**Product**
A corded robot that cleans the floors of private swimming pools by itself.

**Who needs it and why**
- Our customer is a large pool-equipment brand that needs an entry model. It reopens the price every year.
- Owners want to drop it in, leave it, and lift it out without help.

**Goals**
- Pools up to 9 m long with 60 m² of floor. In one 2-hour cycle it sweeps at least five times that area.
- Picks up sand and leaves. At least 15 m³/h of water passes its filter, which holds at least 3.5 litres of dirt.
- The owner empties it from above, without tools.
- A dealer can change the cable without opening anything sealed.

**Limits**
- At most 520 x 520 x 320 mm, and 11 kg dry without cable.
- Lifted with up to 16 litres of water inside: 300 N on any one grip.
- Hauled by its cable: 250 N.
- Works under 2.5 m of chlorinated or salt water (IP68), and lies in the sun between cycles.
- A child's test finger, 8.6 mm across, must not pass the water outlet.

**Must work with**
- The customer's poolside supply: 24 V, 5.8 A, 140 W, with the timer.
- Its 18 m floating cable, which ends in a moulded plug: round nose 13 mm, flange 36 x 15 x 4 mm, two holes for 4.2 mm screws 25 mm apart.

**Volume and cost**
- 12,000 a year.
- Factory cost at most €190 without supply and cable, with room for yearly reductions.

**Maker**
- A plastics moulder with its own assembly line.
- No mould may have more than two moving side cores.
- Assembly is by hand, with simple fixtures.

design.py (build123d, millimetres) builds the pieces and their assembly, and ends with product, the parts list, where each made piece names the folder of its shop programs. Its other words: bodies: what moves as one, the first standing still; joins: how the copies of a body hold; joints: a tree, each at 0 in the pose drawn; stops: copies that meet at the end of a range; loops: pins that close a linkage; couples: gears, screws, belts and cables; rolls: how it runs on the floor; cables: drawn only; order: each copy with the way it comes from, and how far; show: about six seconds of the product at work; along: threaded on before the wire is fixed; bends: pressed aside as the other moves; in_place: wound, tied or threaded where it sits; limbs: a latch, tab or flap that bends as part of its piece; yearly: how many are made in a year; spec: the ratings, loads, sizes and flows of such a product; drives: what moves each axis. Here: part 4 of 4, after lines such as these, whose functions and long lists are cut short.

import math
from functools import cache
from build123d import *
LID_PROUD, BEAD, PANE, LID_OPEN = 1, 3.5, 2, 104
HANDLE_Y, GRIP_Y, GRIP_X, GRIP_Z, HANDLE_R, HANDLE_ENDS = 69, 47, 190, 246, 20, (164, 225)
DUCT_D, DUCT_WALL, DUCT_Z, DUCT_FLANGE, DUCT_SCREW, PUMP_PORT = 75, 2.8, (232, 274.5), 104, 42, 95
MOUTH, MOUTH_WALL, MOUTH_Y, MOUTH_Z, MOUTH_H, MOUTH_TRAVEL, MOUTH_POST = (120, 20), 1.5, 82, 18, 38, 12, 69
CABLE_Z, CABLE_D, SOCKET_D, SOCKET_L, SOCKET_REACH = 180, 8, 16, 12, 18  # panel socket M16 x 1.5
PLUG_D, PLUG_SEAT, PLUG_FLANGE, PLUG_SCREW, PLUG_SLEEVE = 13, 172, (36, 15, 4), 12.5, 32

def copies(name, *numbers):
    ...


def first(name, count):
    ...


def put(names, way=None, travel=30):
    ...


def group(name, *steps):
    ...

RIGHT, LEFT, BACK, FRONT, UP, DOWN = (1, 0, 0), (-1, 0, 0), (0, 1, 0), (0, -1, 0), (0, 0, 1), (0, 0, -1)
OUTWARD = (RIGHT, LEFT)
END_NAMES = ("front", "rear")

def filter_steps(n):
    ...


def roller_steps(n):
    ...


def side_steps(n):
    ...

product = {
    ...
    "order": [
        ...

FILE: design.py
        put("Upper crank bush-1", UP, 160), put("Lower crank bush-1", DOWN),
        group("crank", put("Crank-1"), put("Link-1", UP, 70)), put("@crank", DOWN, 80), put("Bevel pinion-1", UP, 160), put("Pinion screw-1", UP, 160),
        group("brush", put("Brush bar-1"), put(first("Bristle strip", 2), DOWN)), put("@brush", DOWN), put(first("Brush washer", 2), DOWN), put(first("Brush screw", 2), DOWN),

        group("motor unit",  # the leads are plugged to the board before it goes in, and to the socket and motors while these are still outside
              put("Motor case-1"), put("Board-1", LEFT, 190), put(first("Board screw", 4), LEFT, 190),
              group("gearbox",
                    put("Gear cover-1"), put(["Cover bearing outer-1", "Cover bearing inner-1"], RIGHT, 50), put(first("Gear pin", 2), RIGHT, 50),
                    group("socket", put("Socket-1"), put("Socket ring-1", RIGHT)), put("@socket", LEFT), put("Gland nut-1", RIGHT, 50), put("Cover ring-1", RIGHT, 50),
                    group("output", put("Output shaft-1"), put("Output gear-1", LEFT, 60)), put("@output", RIGHT, 80),
                    group("slow gear", put("Slow gear-1"), put("Gear bush-1", LEFT), put("Gear bush-2", RIGHT)), put("@slow gear", RIGHT, 50), put("Fast gear-1", RIGHT, 50),
                    group("traction", put(["Traction motor-1", "Traction rotor-1"]), put("Motor pinion-1", LEFT), put("Gear plate-1", LEFT), put(first("Traction screw", 4), LEFT), put(["Plate bearing outer-1", "Plate bearing inner-1"], LEFT)),
                    put("@traction", RIGHT, 40), put(first("Plate screw", 4), RIGHT, 70),
                    put("Lip seal-1", LEFT, 40)),  # last, over a sleeve on the shaft's flats: until then the anvil reaches the bearing's inner ring through its seat
              put("@gearbox", LEFT, 100), put(first("Case screw", 6) + first("Case bolt", 2), LEFT, 50), put(first("Case nut", 2), RIGHT, 15),
              group("pump", put("Pump cap-1"), put("Lip seal-2", DOWN), put("Lip seal-3", DOWN), {"put": ["Cap ring-1"], "in_place": "wound"},  # stretched into its groove
                    put(["Pump motor-1", "Pump rotor-1"], DOWN, 80), put(first("Sealing washer", 4), UP, 70), put(first("Pump screw", 4), UP, 70)),
              put("@pump", UP, 110), put(first("Cap screw", 4), UP, 70), put("Propeller-1", UP), put("Propeller screw-1", UP), put("Bevel wheel-1", LEFT), put("Coupling-1", LEFT)),
        put("@motor unit", UP, 170), put(first("Foot screw", 4), UP, 200),
        group("deck", put("Deck-1"), put(first("Deck magnet", 4) + first("Float", 2), UP, 50), put(first("Trim float", 2), DOWN, 50)), put("@deck", UP, 70),
        put(first("Upper shell", 2), UP, 80), put(first("Rim screw", 4), DOWN, 220),
        *filter_steps(1), *filter_steps(2),
        *[step for n in (1, 2) for step in (group(f"lid {n}", put(f"Lid-{n}"), put(f"Window-{n}", UP), put(copies("Lid magnet", 2 * n - 1, 2 * n), DOWN)), put(f"@lid {n}", UP, 60))],
        put("Top cover-1", UP, 40), put(first("Top screw", 4), UP, 40), put("Duct-1", UP, 80), put(first("Duct screw", 4), UP, 50), put("Door-1", UP, 45), put("Door screw-1", UP),
        *[step for n, name, way in zip((1, 2), ("Side panel-1", "Cable panel-1"), OUTWARD) for step in (put(name, way, 70), put(f"Panel screw-{n}", way, 40))],
        put(first("Handle", 2), UP, 80), put(first("Handle screw", 4), DOWN, 240),
        put(first("Louvre panel", 2), DOWN, 240), put(first("Lower shell", 2), DOWN, 230), put(first("Shelf screw", 6), DOWN, 130), put(first("Wing screw", 4), DOWN, 220),
        *roller_steps(1), *roller_steps(2), *side_steps(1), *side_steps(2),  # the tub stands in a nest, whose vees hold the rollers in line until both side frames are on
        put("Plug-1", LEFT, 100), put(first("Plug screw", 2), LEFT, 60),
    ],
    "show": [
        {"move": {"front mouth": MOUTH_TRAVEL, "rear mouth": MOUTH_TRAVEL}, "seconds": 0.5},
        {"move": {"rear roller": 360, "propeller": 2520, "front inlet flap": 70, "rear inlet flap": 70}, "seconds": 1.8, "steady": True},
        {"move": {"rear roller": 0, "propeller": 5040}, "seconds": 1.8, "steady": True},
        {"move": {"front inlet flap": 0, "rear inlet flap": 0, "front lid": LID_OPEN, "rear lid": LID_OPEN}, "seconds": 0.9},
        {"move": {"front filter": 160, "rear filter": 160}, "seconds": 1},
    ],
    "spec": {
        "grams": 9500,
        "size": [468, 460, 280],
        "loads": [{"on": "Handle-1", "newtons": 300, "way": list(UP), "at": [GRIP_X + 15, 0, GRIP_Z + 10]},  # lifted out of the pool by one handle, with 16 litres of water still in it
                  {"on": "Plug-1", "newtons": 250, "way": list(LEFT), "at": [-PLUG_SEAT - PLUG_SLEEVE, 0, CABLE_Z]}],  # hauled by its cable
        "volts": 24, "watts": 140, "ip": 68,
        "flows": [{"of": "water", "bar": 0.1, "in": [0, j * MOUTH_Y, MOUTH_Z + 3], "out": [0, 25, DUCT_Z[1] - 3], "open": {f"{end} inlet flap": 70}, "bore": 15} for end, j in zip(END_NAMES, (-1, 1))],
    },
}
